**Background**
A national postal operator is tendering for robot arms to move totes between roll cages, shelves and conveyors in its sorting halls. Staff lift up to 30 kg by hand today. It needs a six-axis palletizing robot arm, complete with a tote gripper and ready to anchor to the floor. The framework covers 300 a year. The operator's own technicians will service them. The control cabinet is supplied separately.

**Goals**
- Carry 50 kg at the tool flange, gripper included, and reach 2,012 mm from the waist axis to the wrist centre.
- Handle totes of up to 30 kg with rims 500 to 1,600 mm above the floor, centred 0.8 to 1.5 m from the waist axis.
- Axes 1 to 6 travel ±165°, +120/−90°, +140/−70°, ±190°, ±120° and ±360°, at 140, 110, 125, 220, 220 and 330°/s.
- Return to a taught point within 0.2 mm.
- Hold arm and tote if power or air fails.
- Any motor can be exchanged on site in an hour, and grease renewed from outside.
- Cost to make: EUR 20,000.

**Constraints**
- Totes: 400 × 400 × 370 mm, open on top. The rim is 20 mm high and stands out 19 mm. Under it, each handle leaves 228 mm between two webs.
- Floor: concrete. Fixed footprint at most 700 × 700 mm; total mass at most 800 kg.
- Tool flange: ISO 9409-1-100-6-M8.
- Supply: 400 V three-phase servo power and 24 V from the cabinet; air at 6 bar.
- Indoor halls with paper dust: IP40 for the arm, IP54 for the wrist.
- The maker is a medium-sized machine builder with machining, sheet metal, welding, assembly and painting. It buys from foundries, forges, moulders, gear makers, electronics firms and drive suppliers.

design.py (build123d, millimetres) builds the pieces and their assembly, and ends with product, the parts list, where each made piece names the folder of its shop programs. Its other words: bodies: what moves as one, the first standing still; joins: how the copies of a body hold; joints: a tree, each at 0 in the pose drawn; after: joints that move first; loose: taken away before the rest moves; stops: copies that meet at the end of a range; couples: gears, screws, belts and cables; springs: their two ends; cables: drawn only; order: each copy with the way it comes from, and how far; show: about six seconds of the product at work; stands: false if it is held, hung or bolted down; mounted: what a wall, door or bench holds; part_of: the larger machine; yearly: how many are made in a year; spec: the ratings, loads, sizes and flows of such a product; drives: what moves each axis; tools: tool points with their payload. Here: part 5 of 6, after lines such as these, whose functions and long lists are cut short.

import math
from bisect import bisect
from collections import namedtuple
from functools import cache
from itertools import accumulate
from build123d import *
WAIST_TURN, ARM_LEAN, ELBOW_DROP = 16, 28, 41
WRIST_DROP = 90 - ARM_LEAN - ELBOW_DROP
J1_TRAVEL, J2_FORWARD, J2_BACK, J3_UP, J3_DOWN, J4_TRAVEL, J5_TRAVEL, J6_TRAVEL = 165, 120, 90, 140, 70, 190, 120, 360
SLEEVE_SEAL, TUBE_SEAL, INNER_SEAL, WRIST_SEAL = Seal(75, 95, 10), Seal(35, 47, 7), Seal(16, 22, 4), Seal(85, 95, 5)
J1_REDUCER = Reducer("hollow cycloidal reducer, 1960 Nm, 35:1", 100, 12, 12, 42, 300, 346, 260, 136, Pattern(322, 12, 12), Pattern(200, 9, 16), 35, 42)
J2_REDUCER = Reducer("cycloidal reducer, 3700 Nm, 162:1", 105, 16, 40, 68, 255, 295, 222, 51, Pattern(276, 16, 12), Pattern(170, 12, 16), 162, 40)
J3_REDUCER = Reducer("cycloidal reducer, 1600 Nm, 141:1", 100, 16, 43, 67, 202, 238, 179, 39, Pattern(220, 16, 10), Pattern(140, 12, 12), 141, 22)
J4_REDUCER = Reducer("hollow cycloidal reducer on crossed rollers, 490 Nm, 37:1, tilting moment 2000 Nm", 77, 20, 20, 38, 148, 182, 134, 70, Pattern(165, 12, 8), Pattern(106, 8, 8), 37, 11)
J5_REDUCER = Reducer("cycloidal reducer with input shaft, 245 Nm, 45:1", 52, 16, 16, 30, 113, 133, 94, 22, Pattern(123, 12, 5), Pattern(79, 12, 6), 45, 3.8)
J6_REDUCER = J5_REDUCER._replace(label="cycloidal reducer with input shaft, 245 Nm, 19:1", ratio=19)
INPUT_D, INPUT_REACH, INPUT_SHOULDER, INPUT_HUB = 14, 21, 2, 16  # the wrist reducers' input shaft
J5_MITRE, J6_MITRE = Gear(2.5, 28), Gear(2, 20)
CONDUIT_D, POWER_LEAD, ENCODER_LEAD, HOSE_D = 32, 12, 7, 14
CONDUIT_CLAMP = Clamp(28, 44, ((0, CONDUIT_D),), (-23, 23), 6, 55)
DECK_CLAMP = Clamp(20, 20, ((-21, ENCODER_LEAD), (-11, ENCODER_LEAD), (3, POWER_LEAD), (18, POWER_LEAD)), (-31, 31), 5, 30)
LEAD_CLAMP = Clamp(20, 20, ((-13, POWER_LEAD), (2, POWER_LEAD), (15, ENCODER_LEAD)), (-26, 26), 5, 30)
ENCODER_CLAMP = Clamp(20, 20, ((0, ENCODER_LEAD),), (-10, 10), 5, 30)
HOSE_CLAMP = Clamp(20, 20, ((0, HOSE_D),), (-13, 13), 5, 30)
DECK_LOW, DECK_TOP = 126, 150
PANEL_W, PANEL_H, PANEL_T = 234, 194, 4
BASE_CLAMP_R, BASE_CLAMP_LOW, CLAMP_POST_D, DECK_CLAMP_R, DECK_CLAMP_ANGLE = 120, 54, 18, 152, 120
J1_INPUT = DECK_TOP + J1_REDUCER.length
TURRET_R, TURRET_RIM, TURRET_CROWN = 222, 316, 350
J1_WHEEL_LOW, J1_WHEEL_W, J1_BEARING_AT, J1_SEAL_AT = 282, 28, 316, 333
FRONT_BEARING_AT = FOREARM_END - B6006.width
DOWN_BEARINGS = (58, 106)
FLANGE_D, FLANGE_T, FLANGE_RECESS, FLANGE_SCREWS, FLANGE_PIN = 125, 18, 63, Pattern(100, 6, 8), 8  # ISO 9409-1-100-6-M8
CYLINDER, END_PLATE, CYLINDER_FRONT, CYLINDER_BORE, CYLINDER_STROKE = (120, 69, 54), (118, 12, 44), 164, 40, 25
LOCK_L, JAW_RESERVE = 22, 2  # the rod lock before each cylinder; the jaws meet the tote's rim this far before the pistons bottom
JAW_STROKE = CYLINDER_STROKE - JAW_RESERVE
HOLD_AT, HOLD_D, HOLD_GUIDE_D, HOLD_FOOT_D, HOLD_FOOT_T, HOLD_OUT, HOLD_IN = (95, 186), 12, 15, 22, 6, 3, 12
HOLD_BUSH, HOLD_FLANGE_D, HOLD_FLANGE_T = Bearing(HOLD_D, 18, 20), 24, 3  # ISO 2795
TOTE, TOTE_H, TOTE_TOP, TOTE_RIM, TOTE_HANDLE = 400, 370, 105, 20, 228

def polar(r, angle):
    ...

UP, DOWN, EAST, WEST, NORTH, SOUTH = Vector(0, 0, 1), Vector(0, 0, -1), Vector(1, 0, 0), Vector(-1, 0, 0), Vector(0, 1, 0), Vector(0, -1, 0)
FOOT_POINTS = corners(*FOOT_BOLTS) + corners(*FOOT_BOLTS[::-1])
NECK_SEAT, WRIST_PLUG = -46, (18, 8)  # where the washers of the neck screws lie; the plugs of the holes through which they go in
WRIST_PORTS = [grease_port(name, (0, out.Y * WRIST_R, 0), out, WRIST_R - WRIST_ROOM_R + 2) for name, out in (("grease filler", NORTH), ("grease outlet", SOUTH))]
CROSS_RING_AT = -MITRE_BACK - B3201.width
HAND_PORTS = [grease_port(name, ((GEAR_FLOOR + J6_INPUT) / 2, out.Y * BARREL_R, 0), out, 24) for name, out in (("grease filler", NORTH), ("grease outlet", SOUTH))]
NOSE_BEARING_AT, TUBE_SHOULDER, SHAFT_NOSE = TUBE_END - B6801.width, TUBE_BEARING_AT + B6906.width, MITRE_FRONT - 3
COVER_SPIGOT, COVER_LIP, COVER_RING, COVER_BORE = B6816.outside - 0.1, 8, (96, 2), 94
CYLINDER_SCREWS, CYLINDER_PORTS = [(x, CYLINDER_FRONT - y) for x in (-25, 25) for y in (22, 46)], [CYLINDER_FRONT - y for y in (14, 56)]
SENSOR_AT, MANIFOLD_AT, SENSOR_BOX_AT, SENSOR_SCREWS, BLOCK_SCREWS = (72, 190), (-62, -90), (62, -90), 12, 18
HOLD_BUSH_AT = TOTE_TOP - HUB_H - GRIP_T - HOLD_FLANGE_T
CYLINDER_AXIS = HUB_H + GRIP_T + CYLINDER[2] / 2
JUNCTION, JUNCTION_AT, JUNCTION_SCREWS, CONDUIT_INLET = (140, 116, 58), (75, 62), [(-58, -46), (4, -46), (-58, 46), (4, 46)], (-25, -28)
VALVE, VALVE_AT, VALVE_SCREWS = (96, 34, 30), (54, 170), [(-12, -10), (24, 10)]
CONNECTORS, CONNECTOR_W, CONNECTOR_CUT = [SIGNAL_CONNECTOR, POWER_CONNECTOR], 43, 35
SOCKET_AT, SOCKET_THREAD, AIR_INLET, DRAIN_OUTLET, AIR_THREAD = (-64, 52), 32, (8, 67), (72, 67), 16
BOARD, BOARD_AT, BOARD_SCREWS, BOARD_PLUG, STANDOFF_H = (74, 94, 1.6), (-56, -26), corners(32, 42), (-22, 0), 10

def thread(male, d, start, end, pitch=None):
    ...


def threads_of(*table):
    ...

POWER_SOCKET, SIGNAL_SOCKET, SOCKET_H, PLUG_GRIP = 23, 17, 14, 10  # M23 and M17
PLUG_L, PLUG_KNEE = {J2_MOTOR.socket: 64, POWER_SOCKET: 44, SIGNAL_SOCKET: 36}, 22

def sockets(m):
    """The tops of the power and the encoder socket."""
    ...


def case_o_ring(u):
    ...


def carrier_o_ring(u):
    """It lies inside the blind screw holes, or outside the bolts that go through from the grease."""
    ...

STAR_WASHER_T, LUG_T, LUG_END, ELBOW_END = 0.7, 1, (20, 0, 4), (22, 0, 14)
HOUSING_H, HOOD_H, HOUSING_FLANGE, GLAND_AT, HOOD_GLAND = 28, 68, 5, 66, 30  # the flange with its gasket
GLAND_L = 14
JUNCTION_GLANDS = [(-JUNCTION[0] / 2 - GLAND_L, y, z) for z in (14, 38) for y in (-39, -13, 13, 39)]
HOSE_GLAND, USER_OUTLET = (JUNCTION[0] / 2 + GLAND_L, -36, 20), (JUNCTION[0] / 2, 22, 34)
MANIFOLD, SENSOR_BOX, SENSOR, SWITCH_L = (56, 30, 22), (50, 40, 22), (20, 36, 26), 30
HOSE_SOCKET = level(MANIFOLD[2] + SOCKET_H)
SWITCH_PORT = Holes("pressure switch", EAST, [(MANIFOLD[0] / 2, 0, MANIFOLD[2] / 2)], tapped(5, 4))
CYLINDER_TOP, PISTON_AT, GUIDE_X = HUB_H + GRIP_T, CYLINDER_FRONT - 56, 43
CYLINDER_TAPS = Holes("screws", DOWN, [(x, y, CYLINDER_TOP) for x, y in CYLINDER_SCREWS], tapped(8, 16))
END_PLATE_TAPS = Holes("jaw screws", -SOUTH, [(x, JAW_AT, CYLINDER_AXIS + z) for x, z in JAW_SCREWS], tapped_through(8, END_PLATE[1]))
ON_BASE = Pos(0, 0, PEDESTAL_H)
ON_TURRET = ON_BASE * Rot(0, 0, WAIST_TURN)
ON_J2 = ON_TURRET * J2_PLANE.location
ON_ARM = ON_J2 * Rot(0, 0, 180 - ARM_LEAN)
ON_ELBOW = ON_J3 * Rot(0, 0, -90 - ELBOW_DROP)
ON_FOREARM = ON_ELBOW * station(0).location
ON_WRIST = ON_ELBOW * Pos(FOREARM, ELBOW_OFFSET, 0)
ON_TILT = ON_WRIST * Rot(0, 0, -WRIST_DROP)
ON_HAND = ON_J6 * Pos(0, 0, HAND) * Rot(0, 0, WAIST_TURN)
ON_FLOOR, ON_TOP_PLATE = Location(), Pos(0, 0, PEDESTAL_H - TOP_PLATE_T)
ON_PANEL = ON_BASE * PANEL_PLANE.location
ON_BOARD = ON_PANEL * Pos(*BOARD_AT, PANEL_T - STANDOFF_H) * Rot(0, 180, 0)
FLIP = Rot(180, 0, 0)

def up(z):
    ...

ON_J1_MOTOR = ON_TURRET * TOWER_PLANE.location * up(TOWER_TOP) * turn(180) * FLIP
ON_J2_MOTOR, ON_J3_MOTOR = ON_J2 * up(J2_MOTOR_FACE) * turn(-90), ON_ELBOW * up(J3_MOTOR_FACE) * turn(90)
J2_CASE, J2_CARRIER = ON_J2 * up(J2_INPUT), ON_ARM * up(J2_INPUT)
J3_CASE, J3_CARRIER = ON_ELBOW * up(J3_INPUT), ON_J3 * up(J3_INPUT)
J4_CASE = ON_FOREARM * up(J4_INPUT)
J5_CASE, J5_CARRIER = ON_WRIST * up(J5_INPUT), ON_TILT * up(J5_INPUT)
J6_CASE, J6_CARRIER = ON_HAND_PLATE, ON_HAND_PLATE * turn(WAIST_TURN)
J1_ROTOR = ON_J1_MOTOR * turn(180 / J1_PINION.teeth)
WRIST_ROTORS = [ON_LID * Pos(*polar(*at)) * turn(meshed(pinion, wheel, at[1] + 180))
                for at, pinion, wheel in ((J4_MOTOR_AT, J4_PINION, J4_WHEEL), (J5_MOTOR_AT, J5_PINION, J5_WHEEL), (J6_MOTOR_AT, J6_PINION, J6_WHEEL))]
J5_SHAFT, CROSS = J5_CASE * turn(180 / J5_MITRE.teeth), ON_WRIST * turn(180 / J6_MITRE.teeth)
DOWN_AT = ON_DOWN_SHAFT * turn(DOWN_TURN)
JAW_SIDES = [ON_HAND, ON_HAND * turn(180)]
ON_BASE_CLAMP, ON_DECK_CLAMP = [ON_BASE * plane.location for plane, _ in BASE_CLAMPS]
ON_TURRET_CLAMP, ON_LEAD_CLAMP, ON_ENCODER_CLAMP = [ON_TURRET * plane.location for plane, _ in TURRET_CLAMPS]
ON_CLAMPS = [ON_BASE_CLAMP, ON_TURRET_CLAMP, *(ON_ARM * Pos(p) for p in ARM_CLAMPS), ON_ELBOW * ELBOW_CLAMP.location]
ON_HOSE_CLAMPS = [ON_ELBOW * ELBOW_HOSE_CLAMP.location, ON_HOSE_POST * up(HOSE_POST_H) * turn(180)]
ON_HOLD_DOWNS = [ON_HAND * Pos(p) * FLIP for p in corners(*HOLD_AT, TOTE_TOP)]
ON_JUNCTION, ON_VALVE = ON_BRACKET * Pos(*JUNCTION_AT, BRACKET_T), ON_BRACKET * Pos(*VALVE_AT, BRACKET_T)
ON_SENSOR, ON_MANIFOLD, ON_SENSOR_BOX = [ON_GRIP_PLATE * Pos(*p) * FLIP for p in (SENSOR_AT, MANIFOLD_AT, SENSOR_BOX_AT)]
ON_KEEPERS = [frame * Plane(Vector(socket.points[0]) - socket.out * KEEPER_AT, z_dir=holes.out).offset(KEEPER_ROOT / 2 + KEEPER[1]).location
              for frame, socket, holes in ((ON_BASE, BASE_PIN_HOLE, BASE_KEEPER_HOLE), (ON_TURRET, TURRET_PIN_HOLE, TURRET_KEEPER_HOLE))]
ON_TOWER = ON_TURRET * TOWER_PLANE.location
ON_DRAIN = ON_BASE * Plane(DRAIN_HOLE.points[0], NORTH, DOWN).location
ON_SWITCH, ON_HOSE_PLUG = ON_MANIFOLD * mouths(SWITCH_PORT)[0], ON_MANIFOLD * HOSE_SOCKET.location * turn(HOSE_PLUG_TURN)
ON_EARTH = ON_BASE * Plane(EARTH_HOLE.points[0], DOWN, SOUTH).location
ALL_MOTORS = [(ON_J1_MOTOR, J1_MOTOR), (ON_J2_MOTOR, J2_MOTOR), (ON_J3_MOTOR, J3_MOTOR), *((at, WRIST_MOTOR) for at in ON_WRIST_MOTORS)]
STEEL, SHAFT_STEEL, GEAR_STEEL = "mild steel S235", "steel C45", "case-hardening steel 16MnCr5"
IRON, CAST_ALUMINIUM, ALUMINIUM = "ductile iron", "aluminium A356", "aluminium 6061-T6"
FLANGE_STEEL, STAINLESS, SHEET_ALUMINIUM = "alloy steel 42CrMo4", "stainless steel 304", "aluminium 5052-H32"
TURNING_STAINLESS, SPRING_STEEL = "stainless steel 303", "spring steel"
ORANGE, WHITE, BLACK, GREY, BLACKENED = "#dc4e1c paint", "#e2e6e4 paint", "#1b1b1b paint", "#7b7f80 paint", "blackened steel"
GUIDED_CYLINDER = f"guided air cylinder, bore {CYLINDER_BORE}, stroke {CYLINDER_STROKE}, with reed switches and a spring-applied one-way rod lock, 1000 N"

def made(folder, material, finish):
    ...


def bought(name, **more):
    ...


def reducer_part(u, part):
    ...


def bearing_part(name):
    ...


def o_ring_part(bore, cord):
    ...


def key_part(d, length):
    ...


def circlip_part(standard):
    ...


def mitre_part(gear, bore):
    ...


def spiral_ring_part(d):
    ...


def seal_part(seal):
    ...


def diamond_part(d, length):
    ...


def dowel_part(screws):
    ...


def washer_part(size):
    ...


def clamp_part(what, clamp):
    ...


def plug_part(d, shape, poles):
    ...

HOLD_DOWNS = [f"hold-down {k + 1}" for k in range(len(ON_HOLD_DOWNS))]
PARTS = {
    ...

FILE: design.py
    "Junction box screw": (["elbow"] * 4, bought("ISO4762 M5x10")),
    "Gripper valve": (["elbow"], bought("5/2 solenoid valve with spring return, 24 V 2 W, G1/8", finish="aluminium", grams=220)),
    "Valve screw": (["elbow"] * 2, bought("ISO4762 M4x35")),
    "J4 reducer case": (["elbow"], reducer_part(J4_REDUCER, "case")),
    "J4 carrier": (["forearm"], reducer_part(J4_REDUCER, "carrier")),
    "J4 main bearing": (["elbow"] * 2, reducer_part(J4_REDUCER, "bearing")),
    "J4 output seal": (["elbow"], reducer_part(J4_REDUCER, "seal")),
    "J4 input gear": (["J4 gear"], reducer_part(J4_REDUCER, "input")),
    "J4 case O-ring": (["elbow"], o_ring_part(*case_o_ring(J4_REDUCER))),
    "J4 carrier O-ring": (["forearm"], o_ring_part(*carrier_o_ring(J4_REDUCER))),
    "J4 case dowel": (["elbow"], dowel_part(J4_REDUCER.case_screws)),
    "J4 carrier dowel": (["forearm"], dowel_part(J4_REDUCER.out_screws)),
    "J4 case screw": (["elbow"] * 12, bought("ISO4762 M8x30")),
    "J4 carrier screw": (["forearm"] * 8, bought("ISO4762 M8x100")),
    "J4 wheel": (["J4 gear"], made("j4_wheel", GEAR_STEEL, "steel")),
    "J4 wheel screw": (["J4 gear"] * 6, bought("ISO4762 M4x20")),
    "Forearm": (["forearm"], made("forearm", CAST_ALUMINIUM, ORANGE)),
    "Tube seal": (["forearm"] * 2, seal_part(TUBE_SEAL)),
    "Tube shaft": (["tube shaft"], made("tube_shaft", SHAFT_STEEL, "steel")),
    "Guide bush": (["tube shaft"] * 2, bought("PTFE-lined plain bush ISO 3547, 16 x 18 x 20", material="phosphor bronze", finish="bronze")),
    "Tube rear bearing inner ring": (["tube shaft"], bearing_part("ball bearing 6906, 30 x 47 x 9")),
    "Tube rear bearing outer ring": (["J4 gear"], bearing_part("ball bearing 6906, 30 x 47 x 9")),
    "Tube front bearing inner ring": (["tube shaft"], bearing_part("ball bearing 6006, 30 x 55 x 13")),
    "Tube front bearing outer ring": (["forearm"], bearing_part("ball bearing 6006, 30 x 55 x 13")),
    "Tube bearing circlip": (["forearm"], circlip_part("DIN 472 55")),
    "J5 wheel": (["tube shaft"], made("j5_wheel", GEAR_STEEL, "steel")),
    "J5 wheel key": (["tube shaft"], key_part(30, 18)),
    "J5 mitre key": (["tube shaft"], key_part(30, 25)),
    "Mitre spacer": (["tube shaft"], made("mitre_spacer", SHAFT_STEEL, "steel")),
    "Tube shim": (["tube shaft"], bought("shim ring DIN 988 30 x 42 x 1", material=STEEL)),
    "J5 mitre pinion": (["tube shaft"], mitre_part(J5_MITRE, 30)),
    "Tube circlip": (["tube shaft"] * 2, circlip_part("DIN 471 30")),
    "Inner shaft": (["inner shaft"], made("inner_shaft", SHAFT_STEEL, "steel")),
    "Inner shaft seal": (["tube shaft"], seal_part(INNER_SEAL)),
    "Inner rear bearing inner ring": (["inner shaft"], bearing_part("BEARING 6001")),
    "Inner rear bearing outer ring": (["elbow"], bearing_part("BEARING 6001")),
    "Inner front bearing inner ring": (["inner shaft"], bearing_part("ball bearing 6801-2RS, 12 x 21 x 5")),
    "Inner front bearing balls": (["inner shaft balls"], bearing_part("ball bearing 6801-2RS, 12 x 21 x 5")),
    "Inner front bearing outer ring": (["tube shaft"], bearing_part("ball bearing 6801-2RS, 12 x 21 x 5")),
    "J6 wheel": (["inner shaft"], made("j6_wheel", GEAR_STEEL, "steel")),
    "Mitre shim": (["inner shaft", "hand shaft"], bought("shim ring DIN 988 12 x 18 x 1", material=STEEL)),
    "J6 mitre gear": (["inner shaft", "cross shaft", "cross shaft", "hand shaft"], mitre_part(J6_MITRE, 12)),
    "Small key": (["inner shaft", "inner shaft", "cross shaft", "cross shaft", "hand shaft", "hand shaft"], key_part(12, 14)),
    "Small circlip": (["inner shaft", "cross shaft", "cross shaft", "hand shaft", "hand shaft"], circlip_part("DIN 471 12")),
    "Wrist body": (["forearm"], made("wrist_body", CAST_ALUMINIUM, ORANGE)),
    "Neck washer": (["forearm"] * 6, washer_part(8)),
    "Neck screw": (["forearm"] * 6, bought("ISO4762 M8x90")),
    "Neck dowel": (["forearm"], bought("ISO2338 6x20")),
    "Wrist plug": (["forearm"] * 6, bought("socket plug DIN 906 M18x1.5", material=STEEL, finish=BLACKENED, threads=[thread(True, WRIST_PLUG[0], (0, 0, 0), (0, 0, -WRIST_PLUG[1]))])),
    "Cross shaft": (["cross shaft"], made("cross_shaft", SHAFT_STEEL, "steel")),
    "Cross bearing inner ring": (["cross shaft"], bearing_part("double-row angular contact bearing 3201, 12 x 32 x 15.9")),
    "Cross bearing outer ring": (["forearm"], bearing_part("double-row angular contact bearing 3201, 12 x 32 x 15.9")),
    "Cross bearing circlip": (["forearm"], spiral_ring_part(32)),
    "J5 reducer case": (["forearm"], reducer_part(J5_REDUCER, "case")),
    "J5 carrier": (["tilt"], reducer_part(J5_REDUCER, "carrier")),
    "J5 main bearing": (["forearm"] * 2, reducer_part(J5_REDUCER, "bearing")),
    "J5 output seal": (["forearm"], reducer_part(J5_REDUCER, "seal")),
    "J5 input gear": (["J5 gear"], reducer_part(J5_REDUCER, "input")),
    "J5 case O-ring": (["forearm"], o_ring_part(*case_o_ring(J5_REDUCER))),
    "J5 carrier O-ring": (["tilt"], o_ring_part(*carrier_o_ring(J5_REDUCER))),
    "J5 case dowel": (["forearm"], dowel_part(J5_REDUCER.case_screws)),
    "J5 carrier dowel": (["tilt"], dowel_part(J5_REDUCER.out_screws)),
    "J5 case screw": (["forearm"] * 12, bought("ISO4762 M5x25")),
    "J5 mitre wheel": (["J5 gear"], mitre_part(J5_MITRE, INPUT_D)),
    "Input circlip": (["J5 gear", "J6 gear"], circlip_part("DIN 471 14")),
    "Tilt housing": (["tilt"], made("tilt_housing", CAST_ALUMINIUM, ORANGE)),
    "Support bearing inner ring": (["forearm"], bearing_part("ball bearing 6816-2RS, 80 x 100 x 10")),
    "Support bearing outer ring": (["tilt"], bearing_part("ball bearing 6816-2RS, 80 x 100 x 10")),
    "Support seal": (["tilt"], seal_part(WRIST_SEAL)),
    "Wrist cover": (["tilt"], made("wrist_cover", ALUMINIUM, ORANGE)),
    "Cover O-ring": (["tilt"], o_ring_part(*COVER_RING)),
    "Cover screw": (["tilt"] * 6, bought("ISO4762 M4x12")),
    "Cheek": (["tilt"], made("cheek", CAST_ALUMINIUM, ORANGE)),
    "J5 carrier washer": (["tilt"] * 12, washer_part(6)),
    "J5 carrier screw": (["tilt"] * 12, bought("ISO4762 M6x20")),
    "Cheek washer": (["tilt"] * 4, washer_part(8)),
    "Cheek screw": (["tilt"] * 4, bought("ISO4762 M8x30")),
    "Cheek dowel": (["tilt"], bought("ISO2338 8x24")),
    "Cheek diamond pin": (["tilt"], diamond_part(8, 24)),
    "Hand shaft": (["hand shaft"], made("hand_shaft", SHAFT_STEEL, "steel")),
    "Hand shaft bearing inner ring": (["hand shaft"] * 2, bearing_part("BEARING 6902")),
    "Hand shaft bearing outer ring": (["tilt"] * 2, bearing_part("BEARING 6902")),
    "Hand bearing circlip": (["tilt"], spiral_ring_part(28)),
    "Hand pinion": (["hand shaft"], made("hand_pinion", GEAR_STEEL, "steel")),
    "Hand wheel": (["J6 gear"], made("hand_wheel", GEAR_STEEL, "steel")),
    "Hand plate": (["tilt"], made("hand_plate", ALUMINIUM, ORANGE)),
    "Hand plate screw": (["tilt"] * 7, bought("ISO4762 M6x20")),
    "Hand plate dowel": (["tilt"], bought("ISO2338 6x20")),
    "Hand plate diamond pin": (["tilt"], diamond_part(6, 20)),
    "J6 reducer case": (["tilt"], reducer_part(J6_REDUCER, "case")),
    "J6 carrier": (["hand"], reducer_part(J6_REDUCER, "carrier")),
    "J6 main bearing": (["tilt"] * 2, reducer_part(J6_REDUCER, "bearing")),
    "J6 output seal": (["tilt"], reducer_part(J6_REDUCER, "seal")),
    "J6 input gear": (["J6 gear"], reducer_part(J6_REDUCER, "input")),
    "J6 case O-ring": (["tilt"], o_ring_part(*case_o_ring(J6_REDUCER))),
    "J6 carrier O-ring": (["hand"], o_ring_part(*carrier_o_ring(J6_REDUCER))),
    "J6 case dowel": (["tilt"], dowel_part(J6_REDUCER.case_screws)),
    "J6 carrier dowel": (["hand"], dowel_part(J6_REDUCER.out_screws)),
    "J6 case screw": (["tilt"] * 12, bought("ISO4762 M5x25")),
    "Tool flange": (["hand"], made("tool_flange", FLANGE_STEEL, BLACKENED)),
    "J6 carrier screw": (["hand"] * 12, bought("ISO4762 M6x20")),
    "Tool pin": (["hand"], diamond_part(FLANGE_PIN, 20)),
    "Gripper hub": (["hand"], made("gripper_hub", ALUMINIUM, "aluminium")),
    "Gripper plate": (["hand"], made("gripper_plate", ALUMINIUM, "aluminium")),
    "Tool screw": (["hand"] * 6, bought("ISO4762 M8x45")),
    "Cylinder body": (["hand"] * 2, bought(GUIDED_CYLINDER, finish="aluminium", grams=1200, threads=threads_of(CYLINDER_TAPS))),
    "Cylinder slide": (["far jaw", "near jaw"], bought(GUIDED_CYLINDER, finish="steel", grams=830, threads=threads_of(END_PLATE_TAPS))),
    "Cylinder screw": (["hand"] * 8, bought("ISO4762 M8x25")),
    "Jaw": (["far jaw", "near jaw"], made("jaw", STAINLESS, "stainless steel")),
    "Jaw screw": (["far jaw"] * 4 + ["near jaw"] * 4, bought("ISO4762 M8x16")),
    "Rim block": (["far jaw"] * 2 + ["near jaw"] * 2, made("rim_block", ALUMINIUM, "aluminium")),
    "Rim block screw": (["far jaw"] * 4 + ["near jaw"] * 4, bought("ISO4762 M5x12")),
    "Hold-down pin": (HOLD_DOWNS, made("hold_down_pin", TURNING_STAINLESS, "stainless steel")),
    "Hold-down bush": (["hand"] * 4, bought("flanged sintered bush ISO 2795, 12 x 18 x 20", material="sintered bronze", finish="bronze")),
    "Hold-down spring": (["hand"] * 4, made("hold_down_spring", SPRING_STEEL, "zinc steel")),
    "Hold-down circlip": (HOLD_DOWNS, circlip_part("DIN 471 12")),
    "Tote sensor": (["hand"], bought("photoelectric sensor with background suppression at 95, 24 V 30 mA, PNP", finish="#b0243c plastic", grams=30)),
    "Sensor screw": (["hand"] * 2, bought("ISO4762 M4x35")),
    "Manifold": (["hand"], bought("air manifold with a socket for 2 tubes and 12 poles, 2 outlets a line for 6 mm tube", finish="black plastic", grams=90,
                                  threads=[thread(True, POWER_SOCKET, HOSE_SOCKET.origin, HOSE_SOCKET.offset(-SOCKET_H).origin, 1), *threads_of(SWITCH_PORT)])),
    "Pressure switch": (["hand"], bought("pressure switch M5, opens under 4.5 bar, 24 V 20 mA", finish="black plastic", grams=20, threads=[thread(True, 5, (0, 0, 0), (0, 0, -4))])),
    "Hose plug": (["hand"], plug_part(POWER_SOCKET, "angled", "2 air tubes and 12 poles, with a clamping gland")),
    "Hose post": (["hand"], made("hose_post", ALUMINIUM, "aluminium")),
    "Hose clamp": (["elbow", "hand"], clamp_part("hose", HOSE_CLAMP)),
    "Hose clamp screw": (["elbow"] * 2, bought("ISO4762 M5x30")),
    "Hose post screw": (["hand"] * 2, bought("ISO4762 M5x80")),
    "Sensor box": (["hand"], bought("sensor junction box 24 V 2 A, 6 inputs", finish="black plastic", grams=70)),
    "Block screw": (["hand"] * 4, bought("ISO4762 M4x30")),
    "Tote": (["tote"], bought("stacking tote 400 x 400 x 370", material="PP", finish="#5c6264 plastic", prop=True)),
}


def every(*names):
    """All copies of these pieces; a name with its number stands for that copy."""
    return [copy for name in names for copy in ([f"{name}-{k + 1}" for k in range(len(PARTS[name][0]))] if name in PARTS else [name])]


BODIES = {}
for piece, (owners, _) in PARTS.items():
    for copy, owner in zip(every(piece), owners):
        BODIES.setdefault(owner, []).append(copy)


def point(frame, *p):
    return [round(v, 3) for v in (frame * Pos(*p)).position]


def way(frame, *v):
    return [round(a - b, 6) for a, b in zip((frame * Pos(*v)).position, frame.position)]


def hinge(name, on, moves, frame, z=0, limits=None):
    return {"name": name, "type": "hinge", "on": on, "moves": moves, "at": point(frame, 0, 0, z), "axis": way(frame, 0, 0, 1), **({"range": limits} if limits else {})}


def mesh(follows, drive, ratio, between, **more):
    return {"follows": follows, "drive": drive, "ratio": ratio, "between": every(*between), **more}


def spur(follows, drive, pinion, wheel, between):
    return mesh(follows, drive, -wheel.teeth / pinion.teeth, between)


def reduces(joint, follows, ratio):
    return mesh(follows, joint, ratio, [f"{joint} input gear", f"{joint} carrier"], unit=True)


# ---- order of assembly
# All cap screws are class 12.9; reducer and shaft screws go in with threadlocker. The flat joints of the gear rooms (motor plate, wrist motors, neck, hand plate) get flange sealant.
# In and on the T6 castings of forearm and wrist, M8 is tightened to 28 Nm (20 kN), M6 to 12 Nm (11.5 kN) and M5 to 7 Nm (8 kN); a washer then presses with 150 MPa.
# A bearing is pressed by its tight ring alone, and its other ring slides home.
ABOVE, BELOW, BEHIND_PANEL, BEFORE_PANEL = [0, 0, 1], [0, 0, -1], [0, 1, 0], [0, -1, 0]
RIGHT, LEFT = way(ON_J2, 0, 0, 1), way(ON_J2, 0, 0, -1)
FRONT, REAR = way(ON_FOREARM, 0, 0, 1), way(ON_FOREARM, 0, 0, -1)


def put(side, travel, *names):
    return {"put": every(*names), "from": side, "travel": travel}


def first(*names):
    return {"put": every(*names)}


def group(name, side, travel, *steps):
    """Built aside, then brought in."""
    return [{"group": name, "steps": list(steps)}, put(side, travel, "@" + name)]


def route(name, *moves):
    """Several straight moves (direction, length), from its place outward."""
    return {"put": every(name), "path": [[round(v * length, 3) for v in side] for side, length in moves]}


def reducer_group(joint, out, back, *more, travel=130):
    """The reducer with its O-rings and dowels, from the side of its output."""
    unit = [f"{joint} {part}" for part in ("reducer case", "carrier", "main bearing", "output seal", "input gear")]
    return [*group(f"{joint} reducer", out, travel, first(*unit), put(back, 70, f"{joint} case O-ring"), put(out, 20, f"{joint} carrier O-ring"),
                   put(back, 60, f"{joint} case dowel"), put(out, 30, f"{joint} carrier dowel"), *more), put(out, 70, f"{joint} case screw")]


def motor_group(joint, out, back, *more, travel=120):
    unit = [f"{joint} {part}" for part in ("motor", "stator", "rotor", "motor bearing", "brake", "encoder")]
    return [*group(f"{joint} motor", back, travel, first(*unit), put(out, 90, f"{joint} motor O-ring"), *more), put(back, 260, f"{joint} motor screw")]


def wrist_motor_group(k):
    unit = [f"Wrist {part}-{k}" for part in ("motor", "stator", "rotor", "brake", "encoder")] + [f"Wrist motor bearing-{2 * k - j}" for j in (1, 0)]
    return group(f"J{k + 3} motor", REAR, 110, first(*unit), put(FRONT, 50, f"J{k + 3} pinion"), put(FRONT, 50, f"Pinion washer-{k}"), put(FRONT, 60, f"Pinion screw-{k}"))


def stop_group(out, back, post, sleeve):
    return group(post, out, 70, first(post), put(back, 110, sleeve))


def arm_stops(*numbers):
    return [step for k in numbers for step in stop_group(RIGHT, LEFT, f"Stop post-{k}", f"Buffer-{k}")]


def rings(name, k=1):
    return f"{name} inner ring-{k}", f"{name} outer ring-{k}"


def key_side(frame):
    return way(frame, 1, 0, 0)


def jaw_steps(k):
    out, inward, four = way(JAW_SIDES[k], 0, 1, 0), way(JAW_SIDES[k], 0, -1, 0), slice(4 * k, 4 * k + 4)
    return [*group(f"jaw {k + 1}", out, 40, first(f"Jaw-{k + 1}"), put(inward, 30, *every("Rim block")[2 * k:2 * k + 2]), put(out, 30, *every("Rim block screw")[four])), put(out, 30, *every("Jaw screw")[four])]


PEDESTAL_STEPS = [
    first("Floor plate"), put(ABOVE, 60, "Column"), put(ABOVE, 470, "Rib"), put(ABOVE, 60, "Top plate"), put(ABOVE, 100, "Anchor bolt"), put(ABOVE, 40, "Base dowel", "Base diamond pin")]
WAIST_STEPS = [
    *group("waist", ABOVE, 80, first("Turret"), put(BELOW, 130, "Sleeve seal"), put(ABOVE, 230, "Pinion stud"),
           *reducer_group("J1", BELOW, ABOVE, put(ABOVE, 30, "J1 wheel"), put(ABOVE, 70, "J1 wheel screw"), put(ABOVE, 30, *rings("Centre bearing"))),
           *group("base", BELOW, 240, first("Base"), put(ABOVE, 130, "Cable sleeve"), put(BELOW, 150, "Drain fitting", "Sleeve grommet-1")),
           put(BELOW, 190, "J1 carrier screw"), put(ABOVE, 40, "Sleeve grommet-2"),
           put(BELOW, 150, "Conduit clamp-1", "Base lead clamp"), put(BELOW, 150, *every("Clamp screw")[:2], *every("Lead clamp screw")[:2])),
    put(ABOVE, 70, "J1 stop post-1"), put(BEFORE_PANEL, 60, "J1 stop screw-1"), *stop_group(BELOW, ABOVE, "J1 stop post-2", "J1 buffer"), put(way(ON_KEEPERS[1], 0, 0, 1), 40, "J1 stop screw-2"),
    *(route(f"Base {name}-{k + 1}", (side, travel), ((x / 200, y / 200, 0), 160)) for name, side, travel in (("bolt", ABOVE, 75), ("nut", BELOW, 40)) for k, (x, y, _) in enumerate(FOOT_POINTS)),
    *motor_group("J1", BELOW, ABOVE, put(BELOW, 90, "J1 pinion"), put(BELOW, 130, "J1 pinion washer"), put(BELOW, 150, "J1 pinion screw"), put(BELOW, 30, *rings("Pinion bearing")), travel=220),
    put(ABOVE, 30, "J1 filler plug"), put(way(ON_TOWER, 1, 0, 0), 30, "J1 level plug"),
    put(ABOVE, 50, "Conduit clamp-2", "Turret lead clamp", "Single lead clamp"), put(ABOVE, 70, *every("Clamp screw")[2:4], *every("Lead clamp screw")[2:])]
SHOULDER_STEPS = [
    *reducer_group("J2", RIGHT, LEFT), *motor_group("J2", RIGHT, LEFT), put(RIGHT, 80, "J2 input screw"), *arm_stops(1, 2), put(ABOVE, 30, "J2 filler plug"),
    *group("lower arm", RIGHT, 80, first("Lower arm"), put(LEFT, 30, *every("Core hole cap")[:2]), put(RIGHT, 30, *every("Core hole cap")[2:])), put(RIGHT, 110, "J2 carrier screw")]
ELBOW_STEPS = [
    *group("elbow", LEFT, 80, first("Elbow housing"), *reducer_group("J3", RIGHT, LEFT), *motor_group("J3", RIGHT, LEFT), put(RIGHT, 100, "J3 input screw"), *arm_stops(3, 4), put(REAR, 30, "J3 filler plug")),
    put(RIGHT, 130, "J3 carrier screw"), put(RIGHT, 100, "Hub plug")]
FOREARM_STEPS = [
    *reducer_group("J4", FRONT, REAR), *group("forearm", FRONT, 70, first("Forearm"), put(REAR, 70, "Tube seal-1"), put(FRONT, 50, "Tube seal-2")),
    put(REAR, 220, "J4 carrier screw"), put(REAR, 80, "J4 wheel"), put(REAR, 90, "J4 wheel screw"),
    *group("tube shaft", FRONT, 760, first("Tube shaft"), put(REAR, 250, "Guide bush-1"), put(FRONT, 250, "Guide bush-2"), put(FRONT, 100, *rings("Tube front bearing"))),
    put(FRONT, 90, "Tube bearing circlip"), put(FRONT, 90, "Mitre spacer"), put(FRONT, 50, "Tube shim"), put(key_side(ON_FOREARM), 20, "J5 mitre key"), put(FRONT, 60, "J5 mitre pinion"), put(FRONT, 30, "Tube circlip-2"),
    put(REAR, 70, *rings("Tube rear bearing")), route("J5 wheel key", (key_side(ON_FOREARM), 8), (REAR, 60)), put(REAR, 60, "J5 wheel"), put(REAR, 40, "Tube circlip-1"),
    put(FRONT, 870, "Inner shaft"), put(FRONT, 40, *rings("Inner front bearing"), "Inner front bearing balls"), put(FRONT, 40, "Mitre shim-1"), route("Small key-2", (key_side(ON_FOREARM), 5), (FRONT, 40)),
    put(FRONT, 40, "J6 mitre gear-1"), put(FRONT, 20, "Small circlip-1"), put(REAR, 50, "Inner shaft seal"),
    route("Small key-1", (key_side(ON_FOREARM), 8), (REAR, 40)), put(REAR, 40, "J6 wheel"), put(REAR, 30, *rings("Inner rear bearing")), put(REAR, 30, "Motor plate dowel", "Motor plate diamond pin"),
    put(REAR, 30, "Motor plate"), put(REAR, 40, "Motor plate screw"), put(way(ON_ELBOW, 0, 1, 0), 30, "Gear case plug-1"), put(RIGHT, 30, "Gear case plug-2"),
    *(step for k in (1, 2, 3) for step in wrist_motor_group(k)), put(REAR, 190, "Wrist motor screw")]
WRIST_STEPS = [
    put(FRONT, 30, "Neck dowel"),
    *group("wrist body", FRONT, 130, first("Wrist body"), put(LEFT, 50, *rings("Cross bearing")), put(LEFT, 40, "Cross bearing circlip"),
           *group("cross shaft", LEFT, 70, first("Cross shaft"), put(key_side(CROSS), 20, "Small key-3"), put(LEFT, 40, "J6 mitre gear-3"), put(LEFT, 20, "Small circlip-2")),
           route("Small key-4", (key_side(CROSS), 4), (RIGHT, 120)), put(RIGHT, 120, "J6 mitre gear-2"), put(RIGHT, 110, "Small circlip-3")),
    put(FRONT, 140, "Neck washer"), put(FRONT, 230, "Neck screw"), put(FRONT, 70, "Wrist plug"),
    *(put(way(ON_WRIST, *holes.out), 30, f"Gear case plug-{k + 5}") for k, holes in enumerate(WRIST_PORTS)),
    *reducer_group("J5", RIGHT, LEFT, put(LEFT, 30, "J5 mitre wheel"), put(LEFT, 20, "Input circlip-1"), travel=70),
    *group("tilt housing", LEFT, 200, first("Tilt housing"), put(LEFT, 60, "Support seal"), put(LEFT, 60, *rings("Support bearing")),
           *group("hand shaft", BELOW, 140, first("Hand shaft"), put(ABOVE, 70, *rings("Hand shaft bearing", 1)), put(BELOW, 50, *rings("Hand shaft bearing", 2)),
                  put(ABOVE, 40, "Mitre shim-2"), put(key_side(DOWN_AT), 20, "Small key-5", "Small key-6")),
           put(BELOW, 50, "Hand bearing circlip"), put(BELOW, 40, "Hand pinion"), put(BELOW, 20, "Small circlip-5"),
           route("J6 mitre gear-4", (ABOVE, 23), (LEFT, 60)), route("Small circlip-4", (ABOVE, 10), (LEFT, 50))),
    put(RIGHT, 30, "Cheek dowel", "Cheek diamond pin"), put(RIGHT, 40, "Cheek"), put(RIGHT, 20, "J5 carrier washer"), put(RIGHT, 40, "J5 carrier screw"), put(RIGHT, 20, "Cheek washer"), put(RIGHT, 40, "Cheek screw"),
    *group("cover", LEFT, 20, first("Wrist cover"), put(RIGHT, 20, "Cover O-ring")), put(LEFT, 30, "Cover screw"),
    put(BELOW, 30, "Hand plate dowel", "Hand plate diamond pin"), put(BELOW, 30, "Hand plate"), put(BELOW, 40, "Hand plate screw"),
    *reducer_group("J6", BELOW, ABOVE, put(ABOVE, 30, "Hand wheel"), put(ABOVE, 20, "Input circlip-2"), travel=60), put(BELOW, 20, "Tool flange"), put(BELOW, 40, "J6 carrier screw"),
    *(put(way(ON_TILT, *holes.out), 30, f"Gear case plug-{k + 3}") for k, holes in enumerate(HAND_PORTS))]
WIRING_STEPS = [
    put(RIGHT, 50, *every("Conduit clamp")[2:]), put(RIGHT, 70, *every("Clamp screw")[4:]),
    put(way(ON_HOSE_CLAMPS[0], 0, 0, 1), 30, "Hose clamp-1"), put(way(ON_HOSE_CLAMPS[0], 0, 0, 1), 50, "Hose clamp screw"),
    *group("valve bracket", LEFT, 60, first("Valve bracket"), put(LEFT, 30, "Junction box"), put(RIGHT, 30, "Junction box screw"), put(LEFT, 30, "Gripper valve"), put(LEFT, 60, "Valve screw")), put(LEFT, 70, "Bracket screw"),
    put(way(ON_J1_MOTOR, 0, 1, 0), 25, "J1 power plug", "J1 encoder plug"), put(way(ON_J2_MOTOR, 0, 1, 0), 25, "J2 power plug", "Encoder plug-1"),
    *(put(way(at, 0, 1, 0), 25, f"Power plug-{k + 1}", f"Encoder plug-{k + 2}") for k, (at, _) in enumerate(ALL_MOTORS[2:])),
    *(put(BEFORE_PANEL, 140, f"Earth {name}") for name in ("washer", "lug", "screw")),
    *group("panel", BEFORE_PANEL, 160, first("Connector panel"), put(BEFORE_PANEL, 20, "Standoff"), put(BEFORE_PANEL, 40, "Connector housing", "Connector hood"),
           put(BEFORE_PANEL, 40, "Power connector housing", "Power connector hood"), put(BEFORE_PANEL, 30, "Connector screw"), put(BEFORE_PANEL, 30, "User socket", "Air inlet", "Drain plug"),
           put(BEHIND_PANEL, 30, "Socket nut", "Air inlet nut", "Drain plug nut"), put(BEHIND_PANEL, 30, "Battery board"), put(BEHIND_PANEL, 30, "Board screw")),
    put(BEFORE_PANEL, 30, "Panel screw"), put([-1, 0, 0], 20, "Rating plate")]
TOTE_DROP, JAWS = 40, ("far jaw", "near jaw")
OPEN_JAWS = {copy: way(side, 0, JAW_STROKE, 0) for name, side in zip(JAWS, JAW_SIDES) for copy in BODIES[name]}
GRIPPER_STEPS = [
    put(BELOW, 30, "Tool pin"), put(BELOW, 30, "Gripper hub"),
    *group("gripper", BELOW, 110, first("Gripper plate"), put(BELOW, 30, "Hold-down bush"), put(BELOW, 30, "Hold-down spring"), put(BELOW, 110, "Hold-down pin"), put(ABOVE, 20, "Hold-down circlip"),
           put(BELOW, 30, "Cylinder body", "Cylinder slide"), put(ABOVE, 40, "Cylinder screw"), *jaw_steps(0), *jaw_steps(1),
           *group("manifold", ABOVE, 30, first("Manifold"), put(way(ON_SWITCH, 0, 0, 1), 20, "Pressure switch")),
           put(ABOVE, 30, "Tote sensor", "Sensor box"), put(ABOVE, 50, "Sensor screw", "Block screw"), put(ABOVE, 20, "Hose plug"),
           put(ABOVE, 60, "Hose post"), put(ABOVE, 30, "Hose clamp-2"), put(ABOVE, 90, "Hose post screw")),
    put(BELOW, 70, "Tool screw"), {**put(BELOW, TOTE_DROP, "Tote"), "aside": OPEN_JAWS}]


# ---- cables
def run(owner, frame, *stations):
    """Points of a cable on one body: (x, y, z), with a direction after it where the cable is held."""
    return [(owner, Vector(point(frame, *s[:3])), Vector(way(frame, *s[3])) if len(s) > 3 else None) for s in stations]


def cable(d, finish, *runs):
    stations, through = [s for stretch in runs for s in stretch], []
    for k, (owner, at, heading) in enumerate(stations):
        if heading is None:
            before, after = at - stations[k - 1][1], stations[k + 1][1] - at
            heading = before / before.length ** 2 + after / after.length ** 2
        through.append([owner, list(at), [round(v, 4) for v in heading.normalized()]])
    return {"d": d, "finish": finish, "through": through}


def through_clamp(owner, frame, clamp=CONDUIT_CLAMP, bore=0, heading=EAST):
    return run(owner, frame, *((end * heading.X * clamp.length / 2, clamp.bores[bore][0], clamp.height / 2, heading) for end in (-1, 1)))


def round_the_drum(r, z, *angles):
    """A service loop along the wall of the base."""
    return run("ground", ON_BASE, *((*polar(r, a), z, (*polar(1, a + 90), 0)) for a in angles))


def into_plug(motor, k):
    at, m = ALL_MOTORS[motor - 1]
    length = PLUG_L[(m.socket, SIGNAL_SOCKET)[k]]
    return run("turret" if motor < 3 else "elbow", at * sockets(m)[k].location, (length, 0, PLUG_KNEE, WEST) if motor == 1 else (0, 0, length, DOWN))


def from_panel(x, y):
    return run("ground", ON_PANEL, (x, y, PANEL_T - 16, DOWN))


def from_connector(k, dx, dy):
    return from_panel(CONNECTORS[k].at[0] + dx, CONNECTORS[k].at[1] + dy)


def branch(d, finish, start, place, *way_there):
    """Round the drum, and into its place in the mouth of the conduit."""
    (y, z), (x0, z0) = place, CONDUIT_MOUTH
    loop = round_the_drum(math.hypot(x0, CURL_R) + CURL_R - y, z0 + z, -20, 70, math.degrees(math.atan2(CURL_R, x0)))
    return cable(d, finish, start, run("ground", ON_BASE, *way_there), loop, run("ground", ON_BASE, (x0, y, z0 + z, EAST)))


def from_hood(k):
    _, (x, y), length = CONNECTORS[k]
    return run("ground", ON_PANEL, (x, y - length / 2 - HOOD_GLAND, PANEL_T + GLAND_AT, SOUTH))


def to_deck_clamp(bore, *way_there):
    r = LEAD_LOOP_R + DECK_CLAMP.bores[bore][0]
    return run("ground", ON_BASE, *way_there) + round_the_drum(r, LEAD_LOOP_Z, -20, 50) + through_clamp("ground", ON_DECK_CLAMP, DECK_CLAMP, bore)


def up_the_sleeve(low, high, *bight):
    """A lead beside the conduit, at these angles; its bight under the deck feeds it as J1 winds it round."""
    return (run("ground", ON_BASE, *bight, (*polar(BESIDE_R, low), DECK_LOW, UP))
            + run("turret", ON_TURRET, (*polar(BESIDE_R, (low - WAIST_TURN + high) / 2), 230), (*polar(BESIDE_R, high), TURRET_CROWN - 14, UP)))


def elbow_lead(gland, motor, k, *way_there):
    return cable((10 if motor == 3 else 8, 6)[k], LEAD, run("elbow", ON_JUNCTION, (*JUNCTION_GLANDS[gland], WEST)), run("elbow", ON_ELBOW, *way_there), into_plug(motor, k))


def jaw_line(d, y, *way_there):
    """Over the plate, and down through a window into a cylinder."""
    return cable(d, "black rubber", run("hand", ON_HAND, *way_there, (0, y, CYLINDER_TOP, UP)))


LEAD, LIGHT_LEAD = "#5a5a56 rubber", "#c9b48a rubber"
CONDUIT_MOUTH = (-BASE_CLAMP_R - CONDUIT_CLAMP.length / 2, BASE_CLAMP_LOW - CONDUIT_CLAMP.height / 2)
CURL_R, LEAD_LOOP_R, LEAD_LOOP_Z, BESIDE_R = 44, 176, 98, 23.5
FRONT_PORT, REAR_PORT, SWITCHES = *CYLINDER_PORTS, sum(CYLINDER_PORTS) / 2
AIR_OUT, SIGNAL_OUT = [[at[1] + side * size[1] / 2 for side in (1, -1)] for at, size in ((MANIFOLD_AT, MANIFOLD), (SENSOR_BOX_AT, SENSOR_BOX))]
CABLES = [
    # The power cable and the signal cable from the cabinet.
    cable(26, "black rubber", from_hood(1), run("ground", ON_FLOOR, (20, -382, 315), (-95, -382, 190), (-172, -405, 85), (-215, -520, 13, (-0.3, -1, 0)))),
    cable(12, "black rubber", from_hood(0), run("ground", ON_FLOOR, (-8, -358, 320), (2, -345, 168), (62, -342, 104), (120, -338, 158), (45, -330, 226), (-60, -335, 195), (-160, -365, 95), (-240, -510, 6, (-0.3, -1, 0)))),
    # The conduit to the elbow holds the power cores of J3 to J6, their encoder pairs with the gripper's signals, the user lead and one air tube, which fill 56 % of it.
    # It is clamped on each side of J1, J2 and J3. Its loops, 770 long at J2 and 660 at J3, bend no tighter than three diameters through both ranges.
    cable(CONDUIT_D, "black rubber", through_clamp("ground", ON_BASE_CLAMP), run("ground", ON_BASE, (0, 0, 138, UP)), run("turret", ON_TURRET, (-2, 0, 306, UP), (84, -65, 410, (5, -2, 0))),
          through_clamp("turret", ON_TURRET_CLAMP), run("turret", ON_TURRET, (340, -5, 402), (351, 147, 538)),
          through_clamp("lower arm", ON_CLAMPS[2]), run("lower arm", ON_ARM, (490, 30, 274, EAST)), through_clamp("lower arm", ON_CLAMPS[3]),
          run("lower arm", ON_ARM, (769, -50, 327, (2, -5, 4))), run("elbow", ON_ELBOW, (225, 64, 353, (7, 4, -4)), (275, 117, 236, (-2, 4, -10))),
          through_clamp("elbow", ON_CLAMPS[4]), run("elbow", ON_ELBOW, (67, 306, 124), (46, 376, 8, DOWN)), run("elbow", ON_JUNCTION, (*CONDUIT_INLET, -GLAND_L, UP))),
    # Power with brake, and encoder, of J1 and J2: torsion cables, which twist only between their clamps in the base and on the turret.
    cable(POWER_LEAD, LIGHT_LEAD, from_connector(1, 8, 14), to_deck_clamp(3, (84, -204, 104)), up_the_sleeve(157, 170, (-122, 46, 79), (-71, 25, 74)),
          run("turret", ON_TURRET, (-40, 28, 387, (-10, 7, 5))), through_clamp("turret", ON_LEAD_CLAMP, LEAD_CLAMP, 0, WEST),
          run("turret", ON_TURRET, (-225, 12, 355), (-254, -46, 370), (-242, -130, 432), (-190, -204, 460), (-110, -228, 478)), into_plug(1, 0)),
    cable(ENCODER_LEAD, LIGHT_LEAD, from_connector(0, -6, 20), to_deck_clamp(0, (38, -194, 96)), up_the_sleeve(20, -110, (-105, 60, 65), (-11, 29, 42), (18, 12, 88)),
          run("turret", ON_TURRET, (1, -41, 377)), through_clamp("turret", ON_ENCODER_CLAMP, ENCODER_CLAMP), run("turret", ON_TURRET, (39, -179, 407), (-18, -184, 492), (-44, -183, 580)), into_plug(1, 1)),
    cable(POWER_LEAD, LEAD, from_connector(1, -8, 14), to_deck_clamp(2, (72, -200, 98)), up_the_sleeve(112, 120, (-113, 59, 77), (-57, 30, 65)),
          run("turret", ON_TURRET, (-39, 39, 398, (-10, 6, 3))), through_clamp("turret", ON_LEAD_CLAMP, LEAD_CLAMP, 1, WEST), run("turret", ON_TURRET, (-200, 129, 335, NORTH)), into_plug(2, 0)),
    cable(ENCODER_LEAD, LEAD, from_connector(0, 6, 20), to_deck_clamp(1, (50, -196, 98)), up_the_sleeve(66, 75, (-109, 70, 64), (-14, 37, 56)),
          run("turret", ON_TURRET, (-22, 46, 392, (-10, 8, 3))), through_clamp("turret", ON_LEAD_CLAMP, LEAD_CLAMP, 2, WEST), run("turret", ON_TURRET, (-214, 122, 382)), into_plug(2, 1)),
    # Into the conduit: the power cores, the encoder pairs, the user lead and the air. With these loops, and those of the leads above and below,
    # the panel comes 160 out of the base, so that a hand reaches the cells
    branch(14, LEAD, from_connector(1, 0, -40), (-6, 0), (94, -191, 27)), branch(10, LEAD, from_connector(0, 4, -30), (6, -5), (48, -199, 31)),
    branch(7, LEAD, from_panel(*SOCKET_AT), (7, 5), (-54, -240, 128), (9, -181, 57)),
    branch(8, "blue plastic", run("ground", ON_PANEL, (AIR_INLET[0], AIR_INLET[1] - AIR_THREAD / 2, -10, SOUTH)), (-1, 10), (0, -269, 121, (-2, 10, -5)), (30, -175, 72)),
    # J1's grease outlet.
    cable(8, "white plastic", run("ground", ON_DRAIN, (*ELBOW_END, EAST)), run("ground", ON_BASE, (58, 70, 101), (110, 112, 70, EAST), (168, 20, 70, SOUTH), (108, -162, 76), (90, -226, 130)),
          [(owner, at, -heading) for owner, at, heading in from_panel(*DRAIN_OUTLET)]),
    # The earth lead from the power connector to the base, which has the most slack, and the battery's lead to the signal connector.
    cable(5, "#9db82a rubber", from_connector(1, -6, 40), run("ground", ON_BASE, (25, -235, 116), (-60, -170, 84), (-40, -105, 76, EAST), (37, -140, 103), (58, -190, 110)),
          run("ground", ON_EARTH * up(STAR_WASHER_T), (*LUG_END, WEST))),
    cable(5, LEAD, run("ground", ON_BOARD, (*BOARD_PLUG, BOARD[2], UP)), run("ground", ON_BASE, (-11, -262, 72, EAST)), run("ground", ON_BASE, (12, -299, 70, SOUTH))),
    # J3 to J6.
    elbow_lead(3, 3, 0, (-85, 255, -128), (-150, 150, -135), (-175, 20, -160)), elbow_lead(7, 3, 1, (-70, 255, -185), (-130, 150, -205), (-145, 35, -212)),

    elbow_lead(0, 4, 0, (-50, 375, -120), (-42, 446, -30)), elbow_lead(4, 4, 1, (-70, 360, -145), (-90, 418, -60)),
    elbow_lead(6, 5, 0, (-48, 285, -185), (-42, 240, -210)), elbow_lead(2, 5, 1, (-70, 290, -148), (-105, 235, -180)),
    elbow_lead(1, 6, 0, (-95, 325, -115), (-125, 345, 0), (-70, 350, 75)), elbow_lead(5, 6, 1, (-105, 320, -140), (-140, 325, -10), (-105, 325, 55)),
    # The valve's lead, its supply and its two lines.
    cable(6, "black rubber", run("elbow", ON_JUNCTION, (VALVE_AT[0] - JUNCTION_AT[0] + 12 - VALVE[0] / 2, JUNCTION[1] / 2, 42, NORTH)), run("elbow", ON_VALVE, (12 - VALVE[0] / 2, -11, 42, NORTH))),
    *(cable(d, "black rubber", run("elbow", ON_JUNCTION, (x + VALVE_AT[0] - JUNCTION_AT[0], JUNCTION[1] / 2, 20, NORTH)), run("elbow", ON_VALVE, (x, -VALVE[1] / 2, 20, NORTH))) for x, d in ((0, 6), (16, 8), (32, 6))),
    # Both lines and the signal cores go down to the gripper in one hose, which is clamped on the elbow and on the gripper's post.
    # Between the clamps it hangs free in a loop of 1650; wound round forearm and wrist, with J4, J5 and J6 all at their ends, it needs 1620.
    cable(HOSE_D, "black rubber", run("elbow", ON_JUNCTION, (*HOSE_GLAND, EAST)), run("elbow", ON_ELBOW, (222, 359, -80, UP)), through_clamp("elbow", ON_HOSE_CLAMPS[0], HOSE_CLAMP),
          run("elbow", ON_ELBOW, (230, 435, 315, (8, 3, 5))), run("forearm", ON_ELBOW, (690, 545, 410, (10, -1, 0)), (1080, 300, 320, (4, -8, -5))),
          through_clamp("hand", ON_HOSE_CLAMPS[1], HOSE_CLAMP), run("hand", ON_HOSE_PLUG, (PLUG_L[POWER_SOCKET], 0, PLUG_KNEE, WEST))),
    # From the manifold's socket and from the pressure switch on its closing line to the sensor box.
    cable(5, "black rubber", run("hand", ON_MANIFOLD, (MANIFOLD[0] / 2, -12, 11, EAST)), run("hand", ON_SENSOR_BOX, (-SENSOR_BOX[0] / 2, -12, 11, EAST))),
    cable(3, "black rubber", run("hand", ON_SWITCH, (0, 0, SWITCH_L, UP)), run("hand", ON_SENSOR_BOX, (-SENSOR_BOX[0] / 2, 0, SENSOR_BOX[2] / 2, EAST))),
    # Two tubes and the lead of the reed switches to each cylinder, and the lead of the tote sensor.
    jaw_line(6, FRONT_PORT, (-79, AIR_OUT[0], 10, NORTH), (-79, 50, 10, NORTH), (-54, 130, 4), (-21, FRONT_PORT, 7)),
    jaw_line(6, REAR_PORT, (-70, AIR_OUT[0], 10, NORTH), (-70, 30, 10, NORTH), (-50, 90, 4), (-21, REAR_PORT, 7)),
    jaw_line(6, -FRONT_PORT, (-76, AIR_OUT[1], 8, SOUTH), (-54, -143, 4), (-21, -FRONT_PORT, 7)),
    jaw_line(6, -REAR_PORT, (-64, AIR_OUT[1], 10, SOUTH), (-44, -125, 4, (1, 0, -0.2)), (-14, -113, 7, (0.8, 0.4, 0.5))),
    jaw_line(3, SWITCHES, (68, SIGNAL_OUT[0], 16, NORTH), (68, 50, 16, NORTH), (46, 114, 8), (12, SWITCHES, 12)),
    jaw_line(3, -SWITCHES, (62, SIGNAL_OUT[1], 12, SOUTH), (44, -128, 10, WEST), (12, -SWITCHES, 14)),
    cable(4, "black rubber", run("hand", ON_HAND, (76, SIGNAL_OUT[0], 16, NORTH), (76, 70, 16, NORTH), (SENSOR_AT[0], SENSOR_AT[1] - SENSOR[1] / 2, 12, NORTH)))]

PRESSED = [
    ("Cable sleeve", "Base"), ("Sleeve grommet", "Cable sleeve"), ("Standoff", "Connector panel"), ("Core hole cap", "Lower arm"), ("Pinion stud", "Turret"),
    ("Guide bush", "Tube shaft"), ("Hold-down bush", "Gripper plate"), ("Stop post-1", "Turret"), ("Stop post-2", "Turret"), ("Stop post-3", "Elbow housing"), ("Stop post-4", "Elbow housing"),
    ("Sleeve seal", "Turret"), ("Tube seal", "Forearm"), ("Inner shaft seal", "Tube shaft"), ("Support seal", "Tilt housing"),
    ("Base dowel", "Top plate"), ("Base diamond pin", "Top plate"), ("Motor plate dowel", "Elbow housing"), ("Neck dowel", "Forearm"), ("Cheek dowel", "Tilt housing"), ("Hand plate dowel", "Tilt housing"), ("Tool pin", "Tool flange"),
    ("Motor plate diamond pin", "Elbow housing"), ("Cheek diamond pin", "Tilt housing"), ("Hand plate diamond pin", "Tilt housing"),
    *((f"J{k} {dowelled} dowel", f"J{k} {part}") for k in range(1, 7) for dowelled, part in (("case", "reducer case"), ("carrier", "carrier"))),
    ("Centre bearing inner ring", "J1 wheel"), ("Pinion bearing outer ring", "J1 pinion"), ("Tube rear bearing inner ring", "Tube shaft"), ("Tube front bearing inner ring", "Tube shaft"),
    ("Inner rear bearing inner ring", "Inner shaft"), ("Inner front bearing outer ring", "Tube shaft"), ("Cross bearing outer ring", "Wrist body"),
    ("Support bearing outer ring", "Tilt housing"), ("Hand shaft bearing inner ring", "Hand shaft")]
WELDED = [(piece, to) for piece in ("Column", "Rib") for to in ("Floor plate", "Top plate")] + [("Rib", "Column")]  # MAG fillet welds

product = {
    "name": "Six-axis palletizing robot arm, 50 kg at 2012 mm",
    "yearly": 300,
    "pieces": {name: what for name, (_, what) in PARTS.items()},
    "bodies": BODIES,
    "joins": [[copy, f"{to}-1", how] for how, pairs in (("weld", WELDED), ("press", PRESSED), ("glue", [("Rating plate", "Base")])) for piece, to in pairs for copy in every(piece)]
             + [[sleeve, post, "press"] for sleeve, post in zip(every("J1 buffer", "Buffer"), every("J1 stop post-2", "Stop post"))],
    "joints": [
        hinge("J1", "ground", "turret", ON_BASE, J1_INPUT - J1_REDUCER.length / 2, [-J1_TRAVEL - WAIST_TURN, J1_TRAVEL - WAIST_TURN]),
        hinge("J2", "turret", "lower arm", J2_CASE, J2_REDUCER.length / 2, [ARM_LEAN - J2_FORWARD, ARM_LEAN + J2_BACK]),
        hinge("J3", "lower arm", "elbow", J3_CASE, J3_REDUCER.length / 2, [ELBOW_DROP - J3_DOWN, ELBOW_DROP + J3_UP]),
        # J4 and J6 have no stops: the controller holds them to their range.
        hinge("J4", "elbow", "forearm", J4_CASE, J4_REDUCER.length / 2, [-J4_TRAVEL, J4_TRAVEL]),
        hinge("J5", "forearm", "tilt", ON_WRIST, 0, [WRIST_DROP - J5_TRAVEL, WRIST_DROP + J5_TRAVEL]),
        hinge("J6", "tilt", "hand", J6_CASE, J6_REDUCER.length / 2, [-J6_TRAVEL - WAIST_TURN, J6_TRAVEL - WAIST_TURN]),
        hinge("J1 gear", "turret", "J1 gear", ON_TURRET, J1_BEARING_AT), hinge("J1 rotor", "turret", "J1 rotor", J1_ROTOR * FLIP),
        hinge("J2 rotor", "turret", "J2 rotor", ON_J2_MOTOR), hinge("J3 rotor", "elbow", "J3 rotor", ON_J3_MOTOR),
        hinge("J4 rotor", "elbow", "J4 rotor", WRIST_ROTORS[0]),
        hinge("J5 rotor with J4", "elbow", "J5 motor balls", WRIST_ROTORS[1]), hinge("J5 rotor", "J5 motor balls", "J5 rotor", WRIST_ROTORS[1]),
        hinge("J6 rotor with J4", "elbow", "J6 rear balls", WRIST_ROTORS[2]), hinge("J6 rotor with J5", "J6 rear balls", "J6 front balls", WRIST_ROTORS[2]), hinge("J6 rotor", "J6 front balls", "J6 rotor", WRIST_ROTORS[2]),
        hinge("inner shaft with J5", "forearm", "inner shaft balls", ON_FOREARM, NOSE_BEARING_AT),
        hinge("J4 gear", "elbow", "J4 gear", J4_CASE), hinge("tube shaft", "forearm", "tube shaft", ON_FOREARM, FRONT_BEARING_AT),
        hinge("inner shaft", "inner shaft balls", "inner shaft", ON_FOREARM, NOSE_BEARING_AT), hinge("J5 gear", "forearm", "J5 gear", J5_CASE),
        hinge("cross shaft", "tilt", "cross shaft", ON_WRIST, CROSS_RING_AT), hinge("hand shaft", "tilt", "hand shaft", DOWN_AT, DOWN_BEARINGS[0]), hinge("J6 gear", "tilt", "J6 gear", J6_CASE),
        *({"name": name, "type": "slide", "on": "hand", "moves": name, "at": point(side, 0, CYLINDER_FRONT, CYLINDER_AXIS), "axis": way(side, 0, 1, 0), "range": [-JAW_RESERVE, JAW_STROKE]}
          for name, side in zip(JAWS, JAW_SIDES)),
        *({"name": name, "type": "slide", "on": "hand", "moves": name, "at": point(at, 0, 0, HOLD_BUSH_AT + HOLD_BUSH.width / 2), "axis": ABOVE, "range": [-HOLD_OUT, HOLD_IN]} for name, at in zip(HOLD_DOWNS, ON_HOLD_DOWNS)),
        {"name": "tote", "type": "slide", "on": "hand", "moves": "tote", "at": point(ON_HAND, 0, 0, TOTE_TOP + TOTE_RIM), "axis": BELOW, "range": [0, TOTE_DROP], "loose": True,
         "after": {"far jaw": JAW_STROKE, "near jaw": JAW_STROKE}}],
    "stops": [{"joint": name, "at": at, "between": [f"Cylinder slide-{k + 1}", f"Cylinder body-{k + 1}"]} for k, name in enumerate(JAWS) for at in (-JAW_RESERVE, JAW_STROKE)]
             + [{"joint": name, "at": at, "between": [f"Hold-down {part}-{k + 1}", f"Hold-down bush-{k + 1}"]} for k, name in enumerate(HOLD_DOWNS) for at, part in ((-HOLD_OUT, "circlip"), (HOLD_IN, "pin"))],
